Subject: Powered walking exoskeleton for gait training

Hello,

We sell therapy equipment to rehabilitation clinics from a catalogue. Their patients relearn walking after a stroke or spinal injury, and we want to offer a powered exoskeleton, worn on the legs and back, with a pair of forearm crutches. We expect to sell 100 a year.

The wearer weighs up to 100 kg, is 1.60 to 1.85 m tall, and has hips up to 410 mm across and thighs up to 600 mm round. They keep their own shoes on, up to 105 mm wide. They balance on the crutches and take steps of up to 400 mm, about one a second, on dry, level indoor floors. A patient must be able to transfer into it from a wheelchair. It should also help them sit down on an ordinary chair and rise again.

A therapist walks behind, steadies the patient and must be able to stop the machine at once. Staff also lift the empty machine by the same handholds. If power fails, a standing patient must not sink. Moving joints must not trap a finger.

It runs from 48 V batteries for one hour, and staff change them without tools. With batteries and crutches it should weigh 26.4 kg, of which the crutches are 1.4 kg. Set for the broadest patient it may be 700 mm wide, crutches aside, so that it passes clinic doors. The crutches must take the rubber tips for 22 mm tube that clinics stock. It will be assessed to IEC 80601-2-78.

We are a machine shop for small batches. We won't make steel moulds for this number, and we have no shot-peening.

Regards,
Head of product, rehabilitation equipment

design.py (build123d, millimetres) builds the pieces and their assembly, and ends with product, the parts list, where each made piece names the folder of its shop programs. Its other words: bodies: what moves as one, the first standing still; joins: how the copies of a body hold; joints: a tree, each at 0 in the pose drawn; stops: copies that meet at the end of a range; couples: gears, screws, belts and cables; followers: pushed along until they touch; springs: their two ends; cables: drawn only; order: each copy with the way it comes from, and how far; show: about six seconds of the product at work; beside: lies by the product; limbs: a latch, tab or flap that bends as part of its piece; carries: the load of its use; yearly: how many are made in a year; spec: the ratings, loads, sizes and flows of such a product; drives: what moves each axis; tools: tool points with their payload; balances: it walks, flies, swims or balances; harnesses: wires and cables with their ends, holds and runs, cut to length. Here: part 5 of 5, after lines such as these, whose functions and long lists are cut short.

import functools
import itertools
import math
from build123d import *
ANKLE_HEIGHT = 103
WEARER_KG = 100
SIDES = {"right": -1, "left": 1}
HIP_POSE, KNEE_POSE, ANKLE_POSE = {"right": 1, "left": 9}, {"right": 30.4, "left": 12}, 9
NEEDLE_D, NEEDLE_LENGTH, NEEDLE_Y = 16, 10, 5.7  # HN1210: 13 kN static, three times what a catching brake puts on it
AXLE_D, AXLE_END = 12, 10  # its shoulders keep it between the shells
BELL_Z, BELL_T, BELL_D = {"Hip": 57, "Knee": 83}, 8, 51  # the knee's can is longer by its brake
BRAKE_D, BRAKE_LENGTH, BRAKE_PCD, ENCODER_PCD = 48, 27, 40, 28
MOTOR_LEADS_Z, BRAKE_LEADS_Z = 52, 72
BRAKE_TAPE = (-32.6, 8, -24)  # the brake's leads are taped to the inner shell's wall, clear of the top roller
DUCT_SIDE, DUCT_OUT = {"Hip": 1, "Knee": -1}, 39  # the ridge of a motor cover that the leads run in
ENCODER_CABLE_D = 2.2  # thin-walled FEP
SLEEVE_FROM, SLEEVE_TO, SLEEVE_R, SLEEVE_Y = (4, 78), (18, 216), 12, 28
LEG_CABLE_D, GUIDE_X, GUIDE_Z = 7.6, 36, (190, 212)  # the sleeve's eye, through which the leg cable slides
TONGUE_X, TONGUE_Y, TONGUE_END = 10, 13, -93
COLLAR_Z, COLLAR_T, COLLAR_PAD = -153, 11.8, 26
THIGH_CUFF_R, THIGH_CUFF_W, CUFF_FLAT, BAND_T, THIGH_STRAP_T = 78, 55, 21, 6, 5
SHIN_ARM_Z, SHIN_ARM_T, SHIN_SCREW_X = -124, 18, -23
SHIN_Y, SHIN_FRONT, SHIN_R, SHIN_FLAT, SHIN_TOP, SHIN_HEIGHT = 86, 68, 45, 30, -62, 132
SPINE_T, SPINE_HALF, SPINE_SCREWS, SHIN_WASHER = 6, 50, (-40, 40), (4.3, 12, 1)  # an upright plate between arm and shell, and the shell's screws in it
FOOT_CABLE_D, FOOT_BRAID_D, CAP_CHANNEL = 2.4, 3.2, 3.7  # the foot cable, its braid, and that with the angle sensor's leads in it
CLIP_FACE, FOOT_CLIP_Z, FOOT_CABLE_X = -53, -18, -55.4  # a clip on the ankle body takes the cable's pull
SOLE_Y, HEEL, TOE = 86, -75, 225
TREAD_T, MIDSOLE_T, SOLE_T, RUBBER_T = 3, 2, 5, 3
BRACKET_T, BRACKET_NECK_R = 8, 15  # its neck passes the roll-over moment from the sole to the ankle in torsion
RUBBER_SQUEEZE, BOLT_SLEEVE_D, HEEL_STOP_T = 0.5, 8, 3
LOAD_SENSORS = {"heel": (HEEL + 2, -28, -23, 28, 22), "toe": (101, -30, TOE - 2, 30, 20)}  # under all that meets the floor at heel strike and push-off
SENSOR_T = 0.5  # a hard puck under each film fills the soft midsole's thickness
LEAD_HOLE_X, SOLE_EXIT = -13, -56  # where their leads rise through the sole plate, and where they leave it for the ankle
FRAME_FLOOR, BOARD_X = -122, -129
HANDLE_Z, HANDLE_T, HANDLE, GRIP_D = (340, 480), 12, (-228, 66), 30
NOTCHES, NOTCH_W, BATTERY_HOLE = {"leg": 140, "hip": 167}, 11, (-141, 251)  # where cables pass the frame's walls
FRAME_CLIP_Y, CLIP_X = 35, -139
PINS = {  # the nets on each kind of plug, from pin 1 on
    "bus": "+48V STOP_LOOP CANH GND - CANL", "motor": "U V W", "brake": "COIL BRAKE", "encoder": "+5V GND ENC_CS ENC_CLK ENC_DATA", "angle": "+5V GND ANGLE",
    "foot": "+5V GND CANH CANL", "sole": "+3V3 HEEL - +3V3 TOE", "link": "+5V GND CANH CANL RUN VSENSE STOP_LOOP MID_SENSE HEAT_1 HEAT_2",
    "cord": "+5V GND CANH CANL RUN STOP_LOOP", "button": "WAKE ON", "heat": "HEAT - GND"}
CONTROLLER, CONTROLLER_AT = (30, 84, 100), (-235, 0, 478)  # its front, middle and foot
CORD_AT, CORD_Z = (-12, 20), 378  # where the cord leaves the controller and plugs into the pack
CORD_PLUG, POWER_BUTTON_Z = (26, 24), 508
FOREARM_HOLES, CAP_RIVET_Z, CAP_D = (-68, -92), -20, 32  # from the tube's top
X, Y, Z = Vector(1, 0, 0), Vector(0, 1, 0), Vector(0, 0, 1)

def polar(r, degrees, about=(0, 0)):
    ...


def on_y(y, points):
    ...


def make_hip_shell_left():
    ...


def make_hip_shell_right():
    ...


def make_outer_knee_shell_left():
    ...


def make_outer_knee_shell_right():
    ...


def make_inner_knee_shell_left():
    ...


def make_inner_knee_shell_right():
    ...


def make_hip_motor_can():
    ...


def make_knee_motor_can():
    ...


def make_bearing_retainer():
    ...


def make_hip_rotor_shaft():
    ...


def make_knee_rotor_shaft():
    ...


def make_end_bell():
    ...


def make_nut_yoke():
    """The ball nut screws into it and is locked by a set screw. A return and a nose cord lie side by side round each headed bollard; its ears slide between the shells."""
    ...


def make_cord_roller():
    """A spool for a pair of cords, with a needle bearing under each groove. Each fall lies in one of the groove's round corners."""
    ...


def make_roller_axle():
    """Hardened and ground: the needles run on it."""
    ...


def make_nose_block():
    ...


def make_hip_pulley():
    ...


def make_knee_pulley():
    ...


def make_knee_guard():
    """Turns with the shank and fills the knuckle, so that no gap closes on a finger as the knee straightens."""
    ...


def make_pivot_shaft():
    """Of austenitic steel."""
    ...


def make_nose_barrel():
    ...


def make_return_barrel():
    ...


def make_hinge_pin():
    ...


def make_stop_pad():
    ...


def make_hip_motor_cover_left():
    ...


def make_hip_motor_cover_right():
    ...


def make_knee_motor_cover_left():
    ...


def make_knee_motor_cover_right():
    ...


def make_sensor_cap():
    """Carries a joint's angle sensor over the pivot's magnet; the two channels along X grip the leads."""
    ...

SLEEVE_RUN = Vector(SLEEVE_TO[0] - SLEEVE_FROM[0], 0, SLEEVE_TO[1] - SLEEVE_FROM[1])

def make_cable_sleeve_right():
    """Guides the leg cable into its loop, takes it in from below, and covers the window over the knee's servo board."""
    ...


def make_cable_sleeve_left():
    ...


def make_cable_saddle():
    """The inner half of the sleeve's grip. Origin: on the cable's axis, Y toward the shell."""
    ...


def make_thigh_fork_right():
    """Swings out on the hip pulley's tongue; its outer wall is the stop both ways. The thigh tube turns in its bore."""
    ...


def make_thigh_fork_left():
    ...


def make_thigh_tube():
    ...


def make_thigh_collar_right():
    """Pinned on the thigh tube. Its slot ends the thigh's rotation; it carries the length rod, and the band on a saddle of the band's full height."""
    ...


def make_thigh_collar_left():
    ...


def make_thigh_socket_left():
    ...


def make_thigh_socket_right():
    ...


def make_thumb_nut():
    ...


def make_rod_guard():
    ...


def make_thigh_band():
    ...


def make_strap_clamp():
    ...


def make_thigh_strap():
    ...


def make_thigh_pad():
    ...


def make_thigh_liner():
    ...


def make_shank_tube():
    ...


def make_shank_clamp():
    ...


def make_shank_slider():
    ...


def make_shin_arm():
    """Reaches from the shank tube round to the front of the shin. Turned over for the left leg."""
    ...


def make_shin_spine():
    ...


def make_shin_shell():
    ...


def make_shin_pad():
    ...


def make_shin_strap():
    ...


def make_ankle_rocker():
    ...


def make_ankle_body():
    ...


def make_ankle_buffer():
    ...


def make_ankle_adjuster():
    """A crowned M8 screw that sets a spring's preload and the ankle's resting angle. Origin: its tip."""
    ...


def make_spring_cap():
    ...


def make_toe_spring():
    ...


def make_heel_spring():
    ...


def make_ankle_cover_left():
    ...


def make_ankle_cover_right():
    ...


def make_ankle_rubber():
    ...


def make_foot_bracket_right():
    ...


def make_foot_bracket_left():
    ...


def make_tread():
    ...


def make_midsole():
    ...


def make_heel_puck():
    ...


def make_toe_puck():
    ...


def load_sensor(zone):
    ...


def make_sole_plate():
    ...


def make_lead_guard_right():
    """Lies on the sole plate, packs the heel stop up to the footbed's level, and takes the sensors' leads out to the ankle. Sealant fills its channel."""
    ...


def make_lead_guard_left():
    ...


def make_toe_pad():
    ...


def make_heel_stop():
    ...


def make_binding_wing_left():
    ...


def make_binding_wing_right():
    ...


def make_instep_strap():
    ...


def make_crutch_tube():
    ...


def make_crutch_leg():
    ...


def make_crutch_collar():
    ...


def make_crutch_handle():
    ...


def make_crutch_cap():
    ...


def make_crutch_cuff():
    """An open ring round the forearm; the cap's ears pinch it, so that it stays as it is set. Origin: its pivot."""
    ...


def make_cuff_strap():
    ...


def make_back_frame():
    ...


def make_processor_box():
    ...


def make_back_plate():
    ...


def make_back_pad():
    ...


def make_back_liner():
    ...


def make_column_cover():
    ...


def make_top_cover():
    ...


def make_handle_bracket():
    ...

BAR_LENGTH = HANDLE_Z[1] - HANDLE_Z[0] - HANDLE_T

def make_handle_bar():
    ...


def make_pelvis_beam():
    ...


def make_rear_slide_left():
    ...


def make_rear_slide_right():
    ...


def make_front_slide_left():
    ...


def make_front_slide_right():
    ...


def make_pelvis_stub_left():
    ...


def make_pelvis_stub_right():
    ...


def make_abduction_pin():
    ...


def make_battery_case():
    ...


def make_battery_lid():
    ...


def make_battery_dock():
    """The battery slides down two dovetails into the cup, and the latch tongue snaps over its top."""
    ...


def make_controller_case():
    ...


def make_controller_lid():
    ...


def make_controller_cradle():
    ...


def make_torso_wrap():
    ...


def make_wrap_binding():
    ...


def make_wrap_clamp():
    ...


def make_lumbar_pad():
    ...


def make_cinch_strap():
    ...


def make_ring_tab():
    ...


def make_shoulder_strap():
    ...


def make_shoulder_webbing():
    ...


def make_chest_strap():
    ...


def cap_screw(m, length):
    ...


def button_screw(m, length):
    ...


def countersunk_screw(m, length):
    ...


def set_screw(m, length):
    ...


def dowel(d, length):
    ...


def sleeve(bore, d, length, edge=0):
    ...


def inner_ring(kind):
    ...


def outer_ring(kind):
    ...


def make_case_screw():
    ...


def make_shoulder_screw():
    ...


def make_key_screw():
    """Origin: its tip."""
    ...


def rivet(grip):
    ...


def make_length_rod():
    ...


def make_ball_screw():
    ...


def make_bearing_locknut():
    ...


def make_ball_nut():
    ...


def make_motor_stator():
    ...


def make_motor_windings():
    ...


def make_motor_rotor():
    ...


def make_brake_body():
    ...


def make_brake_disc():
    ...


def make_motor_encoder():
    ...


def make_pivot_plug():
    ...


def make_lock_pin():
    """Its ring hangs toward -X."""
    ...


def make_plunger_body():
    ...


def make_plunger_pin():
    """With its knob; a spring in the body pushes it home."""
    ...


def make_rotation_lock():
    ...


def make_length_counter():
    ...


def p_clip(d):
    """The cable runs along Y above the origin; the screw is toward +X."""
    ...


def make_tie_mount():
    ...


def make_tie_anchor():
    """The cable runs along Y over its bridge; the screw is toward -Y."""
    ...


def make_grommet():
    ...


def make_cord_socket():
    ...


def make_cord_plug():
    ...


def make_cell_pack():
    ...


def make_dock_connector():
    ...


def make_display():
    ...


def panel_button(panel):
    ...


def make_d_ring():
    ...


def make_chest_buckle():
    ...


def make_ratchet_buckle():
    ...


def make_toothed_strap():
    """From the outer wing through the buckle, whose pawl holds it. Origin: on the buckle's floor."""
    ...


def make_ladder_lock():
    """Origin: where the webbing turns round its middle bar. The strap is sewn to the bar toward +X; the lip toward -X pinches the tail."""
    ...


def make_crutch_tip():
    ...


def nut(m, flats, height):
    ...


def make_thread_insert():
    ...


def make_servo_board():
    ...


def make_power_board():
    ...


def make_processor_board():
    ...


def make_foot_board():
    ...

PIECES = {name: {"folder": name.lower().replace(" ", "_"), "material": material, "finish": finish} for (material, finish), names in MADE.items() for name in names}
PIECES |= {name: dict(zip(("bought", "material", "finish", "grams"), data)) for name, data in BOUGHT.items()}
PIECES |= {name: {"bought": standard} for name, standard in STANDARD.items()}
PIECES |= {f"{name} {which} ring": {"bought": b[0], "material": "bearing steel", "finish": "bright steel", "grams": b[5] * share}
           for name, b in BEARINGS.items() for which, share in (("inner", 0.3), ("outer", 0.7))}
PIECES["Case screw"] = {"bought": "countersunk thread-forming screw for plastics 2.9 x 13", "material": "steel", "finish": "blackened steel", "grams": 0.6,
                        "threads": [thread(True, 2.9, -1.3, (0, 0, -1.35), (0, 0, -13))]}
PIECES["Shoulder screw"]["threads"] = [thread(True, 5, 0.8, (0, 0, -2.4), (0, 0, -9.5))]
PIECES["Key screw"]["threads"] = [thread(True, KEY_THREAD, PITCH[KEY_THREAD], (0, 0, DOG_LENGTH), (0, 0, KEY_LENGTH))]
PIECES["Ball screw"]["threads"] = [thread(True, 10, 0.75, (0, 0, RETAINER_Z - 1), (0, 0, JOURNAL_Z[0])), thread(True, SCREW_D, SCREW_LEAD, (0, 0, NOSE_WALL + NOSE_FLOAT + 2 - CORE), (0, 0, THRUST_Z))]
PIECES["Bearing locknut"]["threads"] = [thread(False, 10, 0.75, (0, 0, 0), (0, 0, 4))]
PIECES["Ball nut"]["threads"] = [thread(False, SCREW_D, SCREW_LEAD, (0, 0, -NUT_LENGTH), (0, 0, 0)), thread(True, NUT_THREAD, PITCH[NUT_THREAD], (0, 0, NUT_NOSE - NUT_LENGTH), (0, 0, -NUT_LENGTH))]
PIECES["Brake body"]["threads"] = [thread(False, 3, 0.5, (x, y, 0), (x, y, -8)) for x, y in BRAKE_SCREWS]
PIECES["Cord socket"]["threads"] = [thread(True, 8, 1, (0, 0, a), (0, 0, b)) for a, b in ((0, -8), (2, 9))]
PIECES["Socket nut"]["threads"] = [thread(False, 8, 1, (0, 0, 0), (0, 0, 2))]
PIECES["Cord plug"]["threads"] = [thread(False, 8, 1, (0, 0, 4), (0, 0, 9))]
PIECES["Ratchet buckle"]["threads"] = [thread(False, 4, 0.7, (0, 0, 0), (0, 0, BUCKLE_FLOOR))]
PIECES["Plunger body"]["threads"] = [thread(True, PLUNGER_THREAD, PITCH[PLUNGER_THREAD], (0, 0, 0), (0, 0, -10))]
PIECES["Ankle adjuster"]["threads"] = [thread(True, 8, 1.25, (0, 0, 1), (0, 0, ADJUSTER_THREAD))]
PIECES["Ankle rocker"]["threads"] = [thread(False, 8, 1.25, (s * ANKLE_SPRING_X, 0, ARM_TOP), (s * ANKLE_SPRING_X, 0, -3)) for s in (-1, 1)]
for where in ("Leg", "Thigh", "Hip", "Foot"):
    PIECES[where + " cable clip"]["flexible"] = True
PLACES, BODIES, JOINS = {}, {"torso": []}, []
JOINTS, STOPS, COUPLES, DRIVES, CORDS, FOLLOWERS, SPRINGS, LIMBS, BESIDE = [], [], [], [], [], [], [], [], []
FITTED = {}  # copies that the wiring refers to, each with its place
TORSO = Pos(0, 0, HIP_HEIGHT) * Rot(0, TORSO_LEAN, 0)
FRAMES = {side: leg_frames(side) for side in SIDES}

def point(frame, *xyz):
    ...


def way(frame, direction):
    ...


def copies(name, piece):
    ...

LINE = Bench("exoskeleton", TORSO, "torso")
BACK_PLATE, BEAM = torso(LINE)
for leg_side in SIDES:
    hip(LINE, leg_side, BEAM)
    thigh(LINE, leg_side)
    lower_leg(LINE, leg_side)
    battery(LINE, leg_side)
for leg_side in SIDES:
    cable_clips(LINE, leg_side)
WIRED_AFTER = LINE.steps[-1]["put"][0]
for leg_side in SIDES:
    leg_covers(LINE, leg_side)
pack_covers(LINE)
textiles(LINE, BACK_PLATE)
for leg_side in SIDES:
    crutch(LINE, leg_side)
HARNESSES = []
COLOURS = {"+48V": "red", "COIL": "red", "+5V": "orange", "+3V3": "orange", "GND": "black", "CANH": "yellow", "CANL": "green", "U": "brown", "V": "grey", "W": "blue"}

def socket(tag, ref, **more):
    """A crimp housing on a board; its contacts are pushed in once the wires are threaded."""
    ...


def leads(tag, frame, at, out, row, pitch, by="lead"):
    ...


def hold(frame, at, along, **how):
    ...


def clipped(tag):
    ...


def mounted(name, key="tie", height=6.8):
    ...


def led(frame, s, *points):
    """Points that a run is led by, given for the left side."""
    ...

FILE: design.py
def nets(plug):
    return [(str(pin), net) for pin, net in enumerate(PINS[plug].split(), 1) if net != "-"]


def amps(plug, net):
    return 5 if plug == "motor" or plug == "bus" and net in ("+48V", "GND") else 0.15


def wires(plug, first, second, size):
    return [[net, f"{first}.{pin}", f"{second}.{pin}", f"{size} {COLOURS.get(net, 'white')}", amps(plug, net)] for pin, net in nets(plug)]


def cable(plug, first, second, kind, d):
    return {"kind": kind, "d": d, "from": first, "to": second, "cores": [[net, pin, pin, COLOURS.get(net, "white"), amps(plug, net)] for pin, net in nets(plug)]}


def braided(*via):
    return {"via": list(via), "cover": "braid"}


def twisted(*via):
    return {"via": list(via), "cover": "twisted"}


def sleeved(*via):
    return {"via": list(via), "cover": "sleeve"}


def harness(name, ends, runs, wired, holds=None, cables=(), after=WIRED_AFTER):
    HARNESSES.append({"name": name, "after": after, "ends": ends, "holds": holds or {}, "runs": runs, "wires": wired, "cables": list(cables)})


def pack_wiring(side):
    s, k, plug = SIDES[side], side == "left", FITTED[side + " dock"][1]
    tails = {str(pin): point(plug, x, -s * 14, z) for pin, (z, x) in enumerate(itertools.product((-8, -5), (-1.6, 1.6)), 1)}
    ends = {"power": socket("power", f"J{1 + k}", keyed="by its length"), "heat": socket("power", f"J{10 + k}", keyed="by its length"),
            "dock": leads(side + " dock", plug, (0, -s * 14, -7), Y * -s, X, 3.2) | {"pins": tails}}
    wired = [[net, f"power.{pin}", f"dock.{pin}", "AWG16 silicone " + colour, 12] for pin, net, colour in zip((1, 2), ("GND", "MID", "BAT")[k:], ("black", "red"))]
    wired += [[net.replace("HEAT", f"HEAT_{1 + k}"), f"heat.{pin}", f"dock.{tail}", "AWG28 PTFE white", 0.01] for tail, (pin, net) in enumerate(nets("heat"), 3)]
    harness(side + " battery leads", ends,
            [["power", 85, *led(TORSO, s, (-156, 42, 404), (-144, 43, 380), (-141, 42, 358)), "tie", 155, *led(TORSO, s, (-143, 29, 320), (-147, 28, 290), (-143, 34, 258), (-141, 48, 251)), "dock"],
             ["heat", 92, *led(TORSO, s, (-146, 24, 402), (-146, 40, 396), (-140, 42, 378), (-140, 41, 358)), "tie"]], wired, mounted(side + " battery leads"))
    harness(side + " hip bus", {"power": socket("power", f"J{3 + k}", keyed="all four outlets are alike"), "servo": socket(side + " hip board", "J1")},
            [twisted("power", 120, *led(TORSO, s, (-158, 24, 386), (-148, 24, 366), (-140, 29, 340)), "tie", 105, *led(TORSO, s, (-146, 6, 272), (-160, 16, 235)), "servo")],
            bus_wires("power", "servo", 1 + k, "AWG18 silicone"), mounted(side + " hip bus"))


def bus_wires(first, second, outlet, size, signal_size="AWG24 silicone"):
    """Behind its fuse, each outlet's plus has a net of its own."""
    plus, *rest = [heavy if heavy[0] in ("+48V", "GND") else light for heavy, light in zip(wires("bus", first, second, size), wires("bus", first, second, signal_size))]
    return [[f"+48V_{outlet}>+48V", *plus[1:]], *rest]


def leg_cable(side):
    """From the power board along the stub's top edge, clear of the wearer, round the front of the hip, and in a loop ahead of the knee that takes up the thigh's length."""
    s, k, frames, cap = SIDES[side], side == "left", FRAMES[side], FITTED[side + " hip sensor cap"][1]
    knee = frames["Knee"]
    in_sleeve = lambda depth, **how: hold(knee, Vector(*on_y(s * SLEEVE_Y, [SLEEVE_FROM])[0]) + SLEEVE_RUN.normalized() * depth, SLEEVE_RUN, **how)
    ends = {"power": socket("power", f"J{5 + k}", keyed="all four outlets are alike"), "knee": socket(side + " knee board", "J1"), "hip": socket(side + " hip board", "J5"),
            "upper": hold(TORSO, (CLIP_X - 6.2, s * 24, NOTCHES["leg"]), Y, by="strip"), "lower": in_sleeve(16, by="strip", body=side + " thigh"),
            "sensor": leads(side + " hip sensor", cap, (10, 0, 3), X, Y, 0.9)}
    holds = {f"clip {n}": clipped(f"{side} leg clip {n}") for n in (1, 2)} | mounted(side + " leg cable")
    holds |= mounted(side + " stub 1", "stub 1", 8.9) | mounted(side + " stub 2", "stub 2", 8.9)
    holds |= {"sleeve": in_sleeve(4, by=FITTED[side + " sleeve"][0], after=FITTED[side + " sleeve"][0])}
    runs = [twisted("power", 85, *led(TORSO, s, (-157, 34, 364), (-147, 33, 340)), "tie", 205, *led(TORSO, s, (-143, 23, 284), (-162, 34, 262), (-165, 32, 215), (-158, 10, 165), (-147, 12, 142)), "upper"),
            ["hip", 95, *led(TORSO, s, (-150, 24, 200), (-150, 8, 165)), "upper"], ["upper", 11, "clip 1"],
            braided("clip 1", 270, *led(TORSO, s, (-143, 85, 152), (-136, 135, 150), (-130, 163, 100)), "stub 1", 34, "stub 2", 345,
                    *led(TORSO, s, (15, 178, 70), (78, 205, 42), (62, 228, -25)), "clip 2", 520,
                    *led(knee, s, (20, 29, 260), (GUIDE_X, SLEEVE_Y + 1, sum(GUIDE_Z) / 2), (72, 36, 135), (122, 30, 65), (76, 28, 0), (16, 36, 28)), "sleeve"),
            ["sleeve", 12, "lower"], ["lower", 73, *led(knee, s, (10, 25, 112), (26, 22.5, 120), (38, 22, 108)), "knee"],
            sleeved("stub 2", 100, *led(TORSO, s, (-22, 178, 52), (-27, 178, 30), (-30, 176, 18)), "sensor")]
    wired = bus_wires("power", "upper", 3 + k, "0.75 mm2 flex", "0.75 mm2 flex") + wires("bus", "lower", "knee", "0.75 mm2 flex") + wires("angle", "hip", "sensor", "AWG28 PTFE")
    harness(side + " leg cable", ends, runs, wired, holds, [cable("bus", "upper", "lower", "5x0.75 screened robot cable", LEG_CABLE_D)])

def motor_harness(kind, side):
    s, name, d = SIDES[side], f"{side} {kind.lower()}", DUCT_SIDE[kind]
    train, board_tag, top = FITTED[name + " motor"][1], name + " board", BELL_Z[kind] + BELL_T + 3.5
    ends = {"phases": socket(board_tag, "J2"), "counts": socket(board_tag, "J3"),
            "motor": leads(name + " motor", train, (d * 23.4, 0, MOTOR_LEADS_Z - 0.5), X * d, Y, 1.5),
            "encoder": leads(name + " encoder", train, (d * 10.5, 0, top), X * d, Y, 1, "JST SH 5") | {"fitted_in_place": True}}
    to_encoder = *led(train, 1, (d * 35, 3, 52), (d * 30, 0, top - 1)), "encoder"
    wired, screened = wires("motor", "phases", "motor", "AWG20 PTFE"), [cable("encoder", "counts" if kind == "Hip" else "fork", "encoder", "5x0.05 screened robot cable", ENCODER_CABLE_D)]
    if kind == "Hip":
        grommet, wall = FITTED[name + " grommet"]
        holds = {"clip": clipped(side + " hip clip"), "grommet": hold(wall, (0, 0, 0), Z, by=grommet, after=grommet)}
        runs = [["phases", 140, *led(TORSO, s, (-168, 23, 250), (-170, 20, 205), (-148, 16, 172)), "clip"], ["counts", 150, *led(TORSO, s, (-160, 30, 262), (-168, 24, 205), (-150, 18, 170)), "clip"],
                braided("clip", 250, *led(TORSO, s, (-146, 62, 172), (-152, 86, 206), (-160, 125, 228), (-172, 163, 207), (-180, 190, 168)), "grommet"), ["grommet", 28, "motor"], ["grommet", 60, *to_encoder]]
        harness(name + " motor", ends, runs, wired, holds, screened)
        return
    knee, can, shell_open = FRAMES[side]["Knee"], FITTED[name + " can"][0], FITTED[name + " board screw"][0]
    holds = {"can": hold(train, (d * 31.5, 1, 30), Z, by="tape", on=can)}
    ends["fork"] = hold(knee, (54, 0, 168), Z, by="strip", body=side + " thigh")
    wired += wires("encoder", "counts", "fork", "0.05 mm2 flex")
    runs = [["phases", 55, *led(knee, s, (41, 21, 141), (42, 13, 151), (47, 2, 160)), "fork"], ["counts", 42, *led(knee, s, (45, 7, 156)), "fork"],
            ["fork", 108.5, "can"], ["can", 26, "motor"], ["can", 85, *to_encoder]]
    harness(name + " motor", ends, runs, wired, holds, screened, after=shell_open)
    taped = {"wall": hold(train, (BRAKE_TAPE[0], -s * BRAKE_TAPE[1], BRAKE_TAPE[2]), Z, by="tape", on=FITTED[name + " inner shell"][0]),
             "can": hold(train, (d * 29.5, -3.5, 30), Z, by="tape", on=can)}
    to_wall, to_can = {"right": (83, 56), "left": (95, 54.5)}[side]  # no slack that could reach the roller or its cords
    harness(name + " brake", {"coil": socket(board_tag, "J4"), "brake": leads(name + " brake", train, (d * BRAKE_D / 2, 0, BRAKE_LEADS_Z), X * d, Y, 0.9)},
            [["coil", to_wall, *led(knee, s, (47, 9, 156), (53, 0, 178)), "wall", to_can, "can", 48, "brake"]], wires("brake", "coil", "brake", "AWG28 PTFE"), taped, after=shell_open)


def foot_cable(side):
    """Laid in the knee's sensor cap before that is screwed on. Later it goes down the shank, and in a loop that takes up the shank's length to the foot board."""
    s, frames, (lid, cap) = SIDES[side], FRAMES[side], FITTED[side + " knee sensor cap"]
    knee, shank_frame, tube, cover = frames["Knee"], frames["shank"], FITTED[side + " shank tube"][0], FITTED[side + " ankle cover left"][0]
    later = {"after": WIRED_AFTER}
    ends = {"knee": socket(side + " knee board", "J6", **later), "angle": socket(side + " knee board", "J5", **later), "foot": socket(side + " foot board", "J1", **later),
            "upper": hold(knee, (25, s * 21, 80), Z, by="strip", body=side + " thigh"), "lower": hold(frames["foot"], (FOOT_CABLE_X, 0, FOOT_CLIP_Z - 7), Z, by="strip", body=side + " foot"),
            "sensor": leads(side + " knee sensor", cap, (10, 0, 3), X, Y, 0.9)}
    holds = {"cap in": hold(cap, (25, 0, CAP_CHANNEL / 2), X, by=lid), "cap out": hold(cap, (-25, 0, CAP_CHANNEL / 2), X, by=lid),
             "upper tie": hold(shank_frame, (0, s * 15.2, -160), Z, tie=tube, **later), "lower tie": hold(shank_frame, (0, s * 15.2, -195), (-0.3, 0, 1), tie=tube, **later),
             "ankle": hold(frames["foot"], (FOOT_CABLE_X, 0, 11), Z, by=cover, after=cover), "clip": clipped(side + " foot clip") | later}
    runs = [["knee", 34, *led(knee, s, (34, 16, 90)), "upper"], ["angle", 34, *led(knee, s, (34, 16, 90)), "upper"], braided("upper", 68, "cap in"), ["cap in", 16, "sensor"],
            ["cap in", 65, *[point(cap, *polar(16, a), 3) for a in (40, 90, 140)], "cap out"],
            braided("cap out", 170, *led(shank_frame, s, (-20, 42, -68), (-6, 26, -120)), "upper tie", 36, "lower tie", 335,
                    *led(shank_frame, s, (20, 19, -250), (44, 18, -305), (52, 18, -352), (22, 20, -384), (-22, 16, -378), (-52, 4, -390)), "ankle"),
            ["ankle", 29, "clip", 7, "lower"], ["lower", 24, *led(frames["foot"], s, (-62, 0, -31)), "foot"]]
    wired = wires("angle", "angle", "sensor", "AWG28 PTFE") + wires("foot", "knee", "upper", "0.08 mm2 flex") + wires("foot", "lower", "foot", "0.08 mm2 flex")
    harness(side + " foot cable", ends, runs, wired, holds, [cable("foot", "upper", "lower", "4x0.08 screened robot cable", FOOT_CABLE_D)], after=FITTED[side + " knee sensor"][0])


def sole_leads(side):
    """Laid in the open midsole and threaded through the sole plate before the tread goes on; plugged when the leg is wired."""
    s, frame, level = SIDES[side], FRAMES[side]["foot"], TREAD_T + MIDSOLE_T
    sole = frame * Pos(0, -s * SOLE_Y, level - ANKLE_HEIGHT)
    ends = {zone: leads(f"{side} {zone} sensor", sole, (LOAD_SENSORS[zone][edge], 0, -SENSOR_T), out, Y, 0.8) for zone, edge, out in (("heel", 2, X), ("toe", 0, -X))}
    ends["board"] = socket(side + " foot board", "J2", after=WIRED_AFTER)
    holds = {name: hold(sole, (x, 0, -MIDSOLE_T / 2), X, by="glue", on=FITTED[side + " sole"][0]) for name, x in (("ball", 70), ("arch", 20))}
    holds["fork"] = hold(sole, (LEAD_HOLE_X, 0, SOLE_T / 2), Z, body=side + " foot")
    runs = [["heel", 12, "fork"], ["toe", 31, "ball", 50, "arch", 35, "fork"],
            ["fork", 136, *led(sole, s, (-20, 7.5, 8), (-40, 29, 7.5), (SOLE_EXIT, 46, 7.5), (SOLE_EXIT, 76, 7.5)), *led(frame, s, (SOLE_EXIT, 0, -81), (-63, 0, -73)), "board"]]
    wired = [[net, f"board.{pin}", end, "AWG30 PTFE " + COLOURS.get(net, "white"), 0.01] for (pin, net), end in zip(nets("sole"), ("heel.1", "heel.2", "toe.1", "toe.2"))]
    harness(side + " sole leads", ends, runs, wired, holds, after=FITTED[side + " midsole"][0])


def control_wiring():
    case, inlet = TORSO * Pos(*CONTROLLER_AT), FITTED["cord socket"][1]
    harness("Processor link", {"power": socket("power", "J7"), "processor": socket("processor", "J1")},
            [twisted("power", 305, *led(TORSO, 1, (-142, 16, 353), (-146, 26.5, 340), (-140, 10, 320), (-140, 0, 280), (-144, 0, 200)), "floor", 130, *led(TORSO, 1, (-140, -10, 5)), "processor")],
            wires("link", "power", "processor", "AWG28 PTFE"), {"floor": hold(TORSO, (FRAME_FLOOR - 1.5, 0, 96), Z, by="tape", on=FITTED["frame"][0])})
    harness("Socket leads", {"power": socket("power", "J8"), "socket": leads("cord socket", inlet, (0, 0, -8), -Z, X, 0.9)},
            [twisted("power", 110, *led(TORSO, 1, (-155, -8, 425), (-150, -16, 400), (-146, -8, 380)), "socket")], wires("cord", "power", "socket", "AWG28 PTFE"))
    harness("Button leads", {"power": socket("power", "J9"), "button": leads("power button", FITTED["power button"][1], (0, 0, -16), -Z, X, 4)},
            [["power", 140, *led(TORSO, 1, (-152, 38, 455), (-135, 36, 485), (-130, 20, 515)), "button"]], wires("button", "power", "button", "AWG26 silicone"))
    grommet = FITTED["controller grommet"][0]
    ends = {"plug": {"on": FITTED["cord socket"][0], "drawn": FITTED["cord plug"][0], "by": "M8 6", "at": point(inlet, 0, *CORD_PLUG[::-1]), "out": way(inlet, Y), "fitted_in_place": True},
            "jacket": hold(case, (*CORD_AT, 9), Z, by="strip"), "display": leads("display", FITTED["display"][1], (20, 12, -8), -Z, X, 1.25, "JST GH 4"),
            "stop": leads("stop", FITTED["stop"][1], (0, 0, -16), -Z, X, 4, "solder")}
    wired = wires("cord", "jacket", "display", "0.14 mm2")
    for pin, wire in enumerate(wired[4:], 1):
        wire[2] = f"stop.{pin}"
    harness("Controller cord", ends, [["plug", 565, *led(TORSO, 1, (-197, -12, 280), (-204, -26, 205), (-214, 2, 160), (-228, 34, 205), (-243, 26, 340)), "grommet", 9, "jacket"],
                                      ["jacket", 50, "display"], ["jacket", 32, "stop"]],
            wired, {"grommet": hold(case, (*CORD_AT, 0), Z, by=grommet)}, [cable("cord", "plug", "jacket", "6x0.14 screened cable", 4.5)], after=grommet)


control_wiring()
for leg_side in SIDES:
    pack_wiring(leg_side)
    leg_cable(leg_side)
    motor_harness("Hip", leg_side)
    motor_harness("Knee", leg_side)
    foot_cable(leg_side)
    sole_leads(leg_side)


def stance(right, left, seconds):
    move = {}
    for side, (at_hip, at_knee, at_ankle) in zip(SIDES, (right, left)):
        move |= {side + " hip": at_hip - HIP_POSE[side], side + " knee": at_knee - KNEE_POSE[side], side + " ankle": at_ankle - ANKLE_POSE}
    return {"move": move, "seconds": seconds}


def cuffs(side):
    """A leg's cuffs lift the wearer's thigh, and shank with foot."""
    s, frames = SIDES[side], FRAMES[side]
    return [{"on": FITTED[side + " shin shell"][0], "at": point(frames["shank"], SHIN_FRONT - SHIN_R, -s * SHIN_Y, SHIN_ARM_Z), "payload_kg": 0.06 * WEARER_KG},
            {"on": FITTED[side + " band"][0], "at": point(frames["thigh"], 0, -s * (COLLAR_PAD + THIGH_CUFF_R), COLLAR_Z - THIGH_CUFF_W / 2), "payload_kg": 0.1 * WEARER_KG}]


SWING, STRIKE, STAND, PUSH = (34, 64, 2), (30, 6, -4), (9, 10, 7), (-9, 9, 10)
SIT = (84, 86, 8)  # onto a chair; to sit down and to rise the wearer leans forward and pushes on both crutches

if __name__ == "__main__":
    assembly = Compound(children=[
        *copies("Back frame", make_back_frame()),  # Back frame
        *copies("Back plate", make_back_plate()),  # Back plate
        *copies("Processor box", make_processor_box()),  # Processor box
        *copies("Processor board", make_processor_board()),  # Processor board
        *copies("Power board", make_power_board()),  # Power board
        *copies("Servo board", make_servo_board()),  # Servo board
        *copies("Pelvis beam", make_pelvis_beam()),  # Pelvis beam
        *copies("Front slide right", make_front_slide_right()),  # Front slide right
        *copies("Hip shell right", make_hip_shell_right()),  # Hip shell right
        *copies("Hip motor can", make_hip_motor_can()),  # Hip motor can
        *copies("Bearing retainer", make_bearing_retainer()),  # Bearing retainer
        *copies("Nut yoke", make_nut_yoke()),  # Nut yoke
        *copies("Hip rotor shaft", make_hip_rotor_shaft()),  # Hip rotor shaft
        *copies("End bell", make_end_bell()),  # End bell
        *copies("Nose block", make_nose_block()),  # Nose block
        *copies("Cord roller", make_cord_roller()),  # Cord roller
        *copies("Stop pad", make_stop_pad()),  # Stop pad
        *copies("Hip pulley", make_hip_pulley()),  # Hip pulley
        *copies("Pivot shaft", make_pivot_shaft()),  # Pivot shaft
        *copies("Nose barrel", make_nose_barrel()),  # Nose barrel
        *copies("Return barrel", make_return_barrel()),  # Return barrel
        *copies("Roller axle", make_roller_axle()),  # Roller axle
        *copies("Hinge pin", make_hinge_pin()),  # Hinge pin
        *copies("Hip shell left", make_hip_shell_left()),  # Hip shell left
        *copies("Sensor cap", make_sensor_cap()),  # Sensor cap
        *copies("Pelvis stub right", make_pelvis_stub_right()),  # Pelvis stub right
        *copies("Rear slide right", make_rear_slide_right()),  # Rear slide right
        *copies("Abduction pin", make_abduction_pin()),  # Abduction pin
        *copies("Thigh fork right", make_thigh_fork_right()),  # Thigh fork right
        *copies("Thigh tube", make_thigh_tube()),  # Thigh tube
        *copies("Thigh collar right", make_thigh_collar_right()),  # Thigh collar right
        *copies("Thigh collar left", make_thigh_collar_left()),  # Thigh collar left
        *copies("Inner knee shell right", make_inner_knee_shell_right()),  # Inner knee shell right
        *copies("Knee motor can", make_knee_motor_can()),  # Knee motor can
        *copies("Knee rotor shaft", make_knee_rotor_shaft()),  # Knee rotor shaft
        *copies("Knee pulley", make_knee_pulley()),  # Knee pulley
        *copies("Knee guard", make_knee_guard()),  # Knee guard
        *copies("Thigh socket right", make_thigh_socket_right()),  # Thigh socket right
        *copies("Outer knee shell right", make_outer_knee_shell_right()),  # Outer knee shell right
        *copies("Thumb nut", make_thumb_nut()),  # Thumb nut
        *copies("Rod guard", make_rod_guard()),  # Rod guard
        *copies("Thigh band", make_thigh_band()),  # Thigh band
        *copies("Shank tube", make_shank_tube()),  # Shank tube
        *copies("Shin arm", make_shin_arm()),  # Shin arm
        *copies("Shin spine", make_shin_spine()),  # Shin spine
        *copies("Shin shell", make_shin_shell()),  # Shin shell
        *copies("Shin pad", make_shin_pad()),  # Shin pad
        *copies("Shin strap", make_shin_strap()),  # Shin strap
        *copies("Shank clamp", make_shank_clamp()),  # Shank clamp
        *copies("Ankle rocker", make_ankle_rocker()),  # Ankle rocker
        *copies("Shank slider", make_shank_slider()),  # Shank slider
        *copies("Ankle body", make_ankle_body()),  # Ankle body
        *copies("Ankle buffer", make_ankle_buffer()),  # Ankle buffer
        *copies("Toe spring", make_toe_spring()),  # Toe spring
        *copies("Spring cap", make_spring_cap()),  # Spring cap
        *copies("Heel spring", make_heel_spring()),  # Heel spring
        *copies("Ankle adjuster", make_ankle_adjuster()),  # Ankle adjuster
        *copies("Foot board", make_foot_board()),  # Foot board
        *copies("Ankle rubber", make_ankle_rubber()),  # Ankle rubber
        *copies("Sole plate", make_sole_plate()),  # Sole plate
        *copies("Heel puck", make_heel_puck()),  # Heel puck
        *copies("Toe puck", make_toe_puck()),  # Toe puck
        *copies("Midsole", make_midsole()),  # Midsole
        *copies("Tread", make_tread()),  # Tread
        *copies("Toe pad", make_toe_pad()),  # Toe pad
        *copies("Heel stop", make_heel_stop()),  # Heel stop
        *copies("Foot bracket right", make_foot_bracket_right()),  # Foot bracket right
        *copies("Battery dock", make_battery_dock()),  # Battery dock
        *copies("Battery case", make_battery_case()),  # Battery case
        *copies("Battery lid", make_battery_lid()),  # Battery lid
        *copies("Front slide left", make_front_slide_left()),  # Front slide left
        *copies("Pelvis stub left", make_pelvis_stub_left()),  # Pelvis stub left
        *copies("Rear slide left", make_rear_slide_left()),  # Rear slide left
        *copies("Thigh fork left", make_thigh_fork_left()),  # Thigh fork left
        *copies("Inner knee shell left", make_inner_knee_shell_left()),  # Inner knee shell left
        *copies("Thigh socket left", make_thigh_socket_left()),  # Thigh socket left
        *copies("Outer knee shell left", make_outer_knee_shell_left()),  # Outer knee shell left
        *copies("Foot bracket left", make_foot_bracket_left()),  # Foot bracket left
        *copies("Hip motor cover right", make_hip_motor_cover_right()),  # Hip motor cover right
        *copies("Hip motor cover left", make_hip_motor_cover_left()),  # Hip motor cover left
        *copies("Knee motor cover right", make_knee_motor_cover_right()),  # Knee motor cover right
        *copies("Knee motor cover left", make_knee_motor_cover_left()),  # Knee motor cover left
        *copies("Cable sleeve right", make_cable_sleeve_right()),  # Cable sleeve right
        *copies("Ankle cover right", make_ankle_cover_right()),  # Ankle cover right
        *copies("Ankle cover left", make_ankle_cover_left()),  # Ankle cover left
        *copies("Lead guard right", make_lead_guard_right()),  # Lead guard right
        *copies("Lead guard left", make_lead_guard_left()),  # Lead guard left
        *copies("Cable sleeve left", make_cable_sleeve_left()),  # Cable sleeve left
        *copies("Cable saddle", make_cable_saddle()),  # Cable saddle
        *copies("Column cover", make_column_cover()),  # Column cover
        *copies("Top cover", make_top_cover()),  # Top cover
        *copies("Handle bracket", make_handle_bracket()),  # Handle bracket
        *copies("Handle bar", make_handle_bar()),  # Handle bar
        *copies("Controller cradle", make_controller_cradle()),  # Controller cradle
        *copies("Controller case", make_controller_case()),  # Controller case
        *copies("Controller lid", make_controller_lid()),  # Controller lid
        *copies("Binding wing right", make_binding_wing_right()),  # Binding wing right
        *copies("Binding wing left", make_binding_wing_left()),  # Binding wing left
        *copies("Instep strap", make_instep_strap()),  # Instep strap
        *copies("Thigh strap", make_thigh_strap()),  # Thigh strap
        *copies("Strap clamp", make_strap_clamp()),  # Strap clamp
        *copies("Thigh liner", make_thigh_liner()),  # Thigh liner
        *copies("Thigh pad", make_thigh_pad()),  # Thigh pad
        *copies("Torso wrap", make_torso_wrap()),  # Torso wrap
        *copies("Wrap binding", make_wrap_binding()),  # Wrap binding
        *copies("Wrap clamp", make_wrap_clamp()),  # Wrap clamp
        *copies("Cinch strap", make_cinch_strap()),  # Cinch strap
        *copies("Ring tab", make_ring_tab()),  # Ring tab
        *copies("Lumbar pad", make_lumbar_pad()),  # Lumbar pad
        *copies("Back pad", make_back_pad()),  # Back pad
        *copies("Back liner", make_back_liner()),  # Back liner
        *copies("Shoulder strap", make_shoulder_strap()),  # Shoulder strap
        *copies("Shoulder webbing", make_shoulder_webbing()),  # Shoulder webbing
        *copies("Chest strap", make_chest_strap()),  # Chest strap
        *copies("Crutch tube", make_crutch_tube()),  # Crutch tube
        *copies("Crutch handle", make_crutch_handle()),  # Crutch handle
        *copies("Crutch collar", make_crutch_collar()),  # Crutch collar
        *copies("Crutch leg", make_crutch_leg()),  # Crutch leg
        *copies("Crutch cap", make_crutch_cap()),  # Crutch cap
        *copies("Crutch cuff", make_crutch_cuff()),  # Crutch cuff
        *copies("Cuff strap", make_cuff_strap()),  # Cuff strap
        *copies("Lead bush", sleeve(6.6, 7.95, 3)),  # Lead bush
        *copies("Sole lead bush", sleeve(6.6, 7.95, SOLE_T)),  # Sole lead bush
        *copies("Thrust bearing outer ring", outer_ring("Thrust bearing")),  # Thrust bearing outer ring
        *copies("Thrust bearing inner ring", inner_ring("Thrust bearing")),  # Thrust bearing inner ring
        *copies("Ball screw", make_ball_screw()),  # Ball screw
        *copies("Ball nut", make_ball_nut()),  # Ball nut
        *copies("Motor stator", make_motor_stator()),  # Motor stator
        *copies("Motor windings", make_motor_windings()),  # Motor windings
        *copies("Motor rotor", make_motor_rotor()),  # Motor rotor
        *copies("Tail bearing outer ring", outer_ring("Tail bearing")),  # Tail bearing outer ring
        *copies("Tail bearing inner ring", inner_ring("Tail bearing")),  # Tail bearing inner ring
        *copies("Magnet", sleeve(0, 6, 3, 0.2)),  # Magnet
        *copies("Motor encoder", make_motor_encoder()),  # Motor encoder
        *copies("Nose bearing outer ring", outer_ring("Nose bearing")),  # Nose bearing outer ring
        *copies("Nose bearing inner ring", inner_ring("Nose bearing")),  # Nose bearing inner ring
        *copies("Needle bearing", sleeve(AXLE_D + 0.04, NEEDLE_D, NEEDLE_LENGTH, 0.4)),  # Needle bearing
        *copies("Bearing locknut", make_bearing_locknut()),  # Bearing locknut
        *copies("Pivot bearing outer ring", outer_ring("Pivot bearing")),  # Pivot bearing outer ring
        *copies("Pivot bearing inner ring", inner_ring("Pivot bearing")),  # Pivot bearing inner ring
        *copies("Angle sensor", sleeve(0, 20, 4.5)),  # Angle sensor
        *copies("Pivot plug", make_pivot_plug()),  # Pivot plug
        *copies("Abduction bush", sleeve(16, 18.04, 25, 0.3)),  # Abduction bush
        *copies("Pin washer", sleeve(6.4, 20, 1.5)),  # Pin washer
        *copies("Lock pin", make_lock_pin()),  # Lock pin
        *copies("Plunger body", make_plunger_body()),  # Plunger body
        *copies("Plunger pin", make_plunger_pin()),  # Plunger pin
        *copies("Swing bush", sleeve(10.04, 12.04, 2 * TONGUE_X, 0.3)),  # Swing bush
        *copies("Thigh bush", sleeve(25, 28.05, 15, 0.4)),  # Thigh bush
        *copies("Length rod", make_length_rod()),  # Length rod
        *copies("Shoulder screw", make_shoulder_screw()),  # Shoulder screw
        *copies("Key screw", make_key_screw()),  # Key screw
        *copies("Rotation lock", make_rotation_lock()),  # Rotation lock
        *copies("Brake body", make_brake_body()),  # Brake body
        *copies("Brake disc", make_brake_disc()),  # Brake disc
        *copies("Length counter", make_length_counter()),  # Length counter
        *copies("Ankle bush", sleeve(10.04, 12.04, 15, 0.3)),  # Ankle bush
        *copies("Adjuster nut", nut(8, 13, 4)),  # Adjuster nut
        *copies("Board spacer", sleeve(2.7, 5, 3)),  # Board spacer
        *copies("Load sensor", load_sensor("heel")),  # Load sensor
        *copies("Toe load sensor", load_sensor("toe")),  # Toe load sensor
        *copies("Bolt sleeve", sleeve(6.4, BOLT_SLEEVE_D, BRACKET_T + RUBBER_T - RUBBER_SQUEEZE)),  # Bolt sleeve
        *copies("Dock connector", make_dock_connector()),  # Dock connector
        *copies("Cell pack", make_cell_pack()),  # Cell pack
        *copies("Case screw", make_case_screw()),  # Case screw
        *copies("Tie mount", make_tie_mount()),  # Tie mount
        *copies("Tie anchor", make_tie_anchor()),  # Tie anchor
        *copies("Leg cable clip", p_clip(10)),  # Leg cable clip
        *copies("Hip cable clip", p_clip(4)),  # Hip cable clip
        *copies("Thigh cable clip", p_clip(8)),  # Thigh cable clip
        *copies("Foot cable clip", p_clip(FOOT_CABLE_D)),  # Foot cable clip
        *copies("Grommet", make_grommet()),  # Grommet
        *copies("Cord socket", make_cord_socket()),  # Cord socket
        *copies("Socket nut", nut(8, 11, 2)),  # Socket nut
        *copies("Power button", panel_button(2.5)),  # Power button
        *copies("Handle grip", sleeve(21.4, GRIP_D, BAR_LENGTH - 4, 1.5)),  # Handle grip
        *copies("Display", make_display()),  # Display
        *copies("Stop button", panel_button(2)),  # Stop button
        *copies("Cord plug", make_cord_plug()),  # Cord plug
        *copies("Ratchet buckle", make_ratchet_buckle()),  # Ratchet buckle
        *copies("Toothed strap", make_toothed_strap()),  # Toothed strap
        *copies("Ladder lock", make_ladder_lock()),  # Ladder lock
        *copies("Strap rivet", rivet(6)),  # Strap rivet
        *copies("Cap rivet", rivet(CAP_D)),  # Cap rivet
        *copies("D-ring", make_d_ring()),  # D-ring
        *copies("Shin washer", sleeve(*SHIN_WASHER)),  # Shin washer
        *copies("Chest buckle", make_chest_buckle()),  # Chest buckle
        *copies("Thread insert", make_thread_insert()),  # Thread insert
        *copies("Crutch button", sleeve(0, 6.1, 30, 1)),  # Crutch button
        *copies("Crutch tip", make_crutch_tip()),  # Crutch tip
        *copies("Button screw M2.5x5", button_screw(2.5, 5)),  # Button screw M2.5x5
        *copies("Button screw M3x8", button_screw(3, 8)),  # Button screw M3x8
        *copies("Button screw M4x10", button_screw(4, 10)),  # Button screw M4x10
        *copies("Button screw M4x14", button_screw(4, 14)),  # Button screw M4x14
        *copies("Button screw M4x8", button_screw(4, 8)),  # Button screw M4x8
        *copies("Button screw M5x12", button_screw(5, 12)),  # Button screw M5x12
        *copies("Button screw M5x20", button_screw(5, 20)),  # Button screw M5x20
        *copies("Button screw M5x35", button_screw(5, 35)),  # Button screw M5x35
        *copies("Button screw M6x10", button_screw(6, 10)),  # Button screw M6x10
        *copies("Button screw M6x20", button_screw(6, 20)),  # Button screw M6x20
        *copies("Button screw M6x25", button_screw(6, 25)),  # Button screw M6x25
        *copies("Cap screw M2.5x6", cap_screw(2.5, 6)),  # Cap screw M2.5x6
        *copies("Cap screw M2.5x8", cap_screw(2.5, 8)),  # Cap screw M2.5x8
        *copies("Cap screw M3x10", cap_screw(3, 10)),  # Cap screw M3x10
        *copies("Cap screw M3x14", cap_screw(3, 14)),  # Cap screw M3x14
        *copies("Cap screw M3x20", cap_screw(3, 20)),  # Cap screw M3x20
        *copies("Cap screw M5x16", cap_screw(5, 16)),  # Cap screw M5x16
        *copies("Cap screw M5x18", cap_screw(5, 18)),  # Cap screw M5x18
        *copies("Cap screw M5x25", cap_screw(5, 25)),  # Cap screw M5x25
        *copies("Cap screw M5x30", cap_screw(5, 30)),  # Cap screw M5x30
        *copies("Cap screw M5x45", cap_screw(5, 45)),  # Cap screw M5x45
        *copies("Cap screw M6x18", cap_screw(6, 18)),  # Cap screw M6x18
        *copies("Cap screw M6x30", cap_screw(6, 30)),  # Cap screw M6x30
        *copies("Cap screw M8x40", cap_screw(8, 40)),  # Cap screw M8x40
        *copies("Countersunk screw M3x10", countersunk_screw(3, 10)),  # Countersunk screw M3x10
        *copies("Countersunk screw M3x16", countersunk_screw(3, 16)),  # Countersunk screw M3x16
        *copies("Countersunk screw M3x6", countersunk_screw(3, 6)),  # Countersunk screw M3x6
        *copies("Countersunk screw M3x8", countersunk_screw(3, 8)),  # Countersunk screw M3x8
        *copies("Countersunk screw M4x10", countersunk_screw(4, 10)),  # Countersunk screw M4x10
        *copies("Countersunk screw M4x12", countersunk_screw(4, 12)),  # Countersunk screw M4x12
        *copies("Countersunk screw M4x16", countersunk_screw(4, 16)),  # Countersunk screw M4x16
        *copies("Countersunk screw M4x8", countersunk_screw(4, 8)),  # Countersunk screw M4x8
        *copies("Countersunk screw M5x12", countersunk_screw(5, 12)),  # Countersunk screw M5x12
        *copies("Countersunk screw M5x16", countersunk_screw(5, 16)),  # Countersunk screw M5x16
        *copies("Dowel 3x36", dowel(3, 36)),  # Dowel 3x36
        *copies("Dowel 5x36", dowel(5, 36)),  # Dowel 5x36
        *copies("Dowel 6x16", dowel(6, 16)),  # Dowel 6x16
        *copies("Dowel 6x26", dowel(6, 26)),  # Dowel 6x26
        *copies("Dowel 6x32", dowel(6, 32)),  # Dowel 6x32
        *copies("Dowel 6x36", dowel(6, 36)),  # Dowel 6x36
        *copies("Set screw M3x8", set_screw(3, 8)),  # Set screw M3x8
        *copies("Set screw M4x10", set_screw(4, 10)),  # Set screw M4x10
        *copies("Set screw M4x6", set_screw(4, 6)),  # Set screw M4x6
        *copies("Set screw M5x10", set_screw(5, 10)),  # Set screw M5x10
        *copies("Set screw M6x16", set_screw(6, 16)),  # Set screw M6x16
        *copies("Set screw M6x8", set_screw(6, 8)),  # Set screw M6x8
    ])

product = {
    "name": "Powered gait-training exoskeleton",
    "yearly": 100,
    "pieces": PIECES, "bodies": BODIES, "joins": JOINS, "joints": JOINTS, "stops": STOPS, "couples": COUPLES, "drives": DRIVES,
    "followers": FOLLOWERS, "springs": SPRINGS, "limbs": LIMBS, "cables": CORDS, "harnesses": HARNESSES, "order": LINE.steps,
    "balances": True,  # it walks; the wearer keeps the balance, with the crutches
    "beside": BESIDE,  # the crutches, which the wearer holds
    "tools": [cuff for side in SIDES for cuff in cuffs(side)],
    "carries": [{"on": [FITTED["left bracket"][0]], "newtons": 10 * WEARER_KG}],
    "show": [stance(SWING, STAND, 0.7), stance(STRIKE, PUSH, 0.7), stance(STAND, SWING, 0.8), stance(PUSH, STRIKE, 0.7), stance(SWING, STAND, 0.7),
             stance(STAND, STAND, 0.5), stance(SIT, SIT, 1.2), stance(STAND, STAND, 1.2)],
    "spec": {"grams": 25000 + 1400,
             "volts": 48, "run_hours": 1},
}
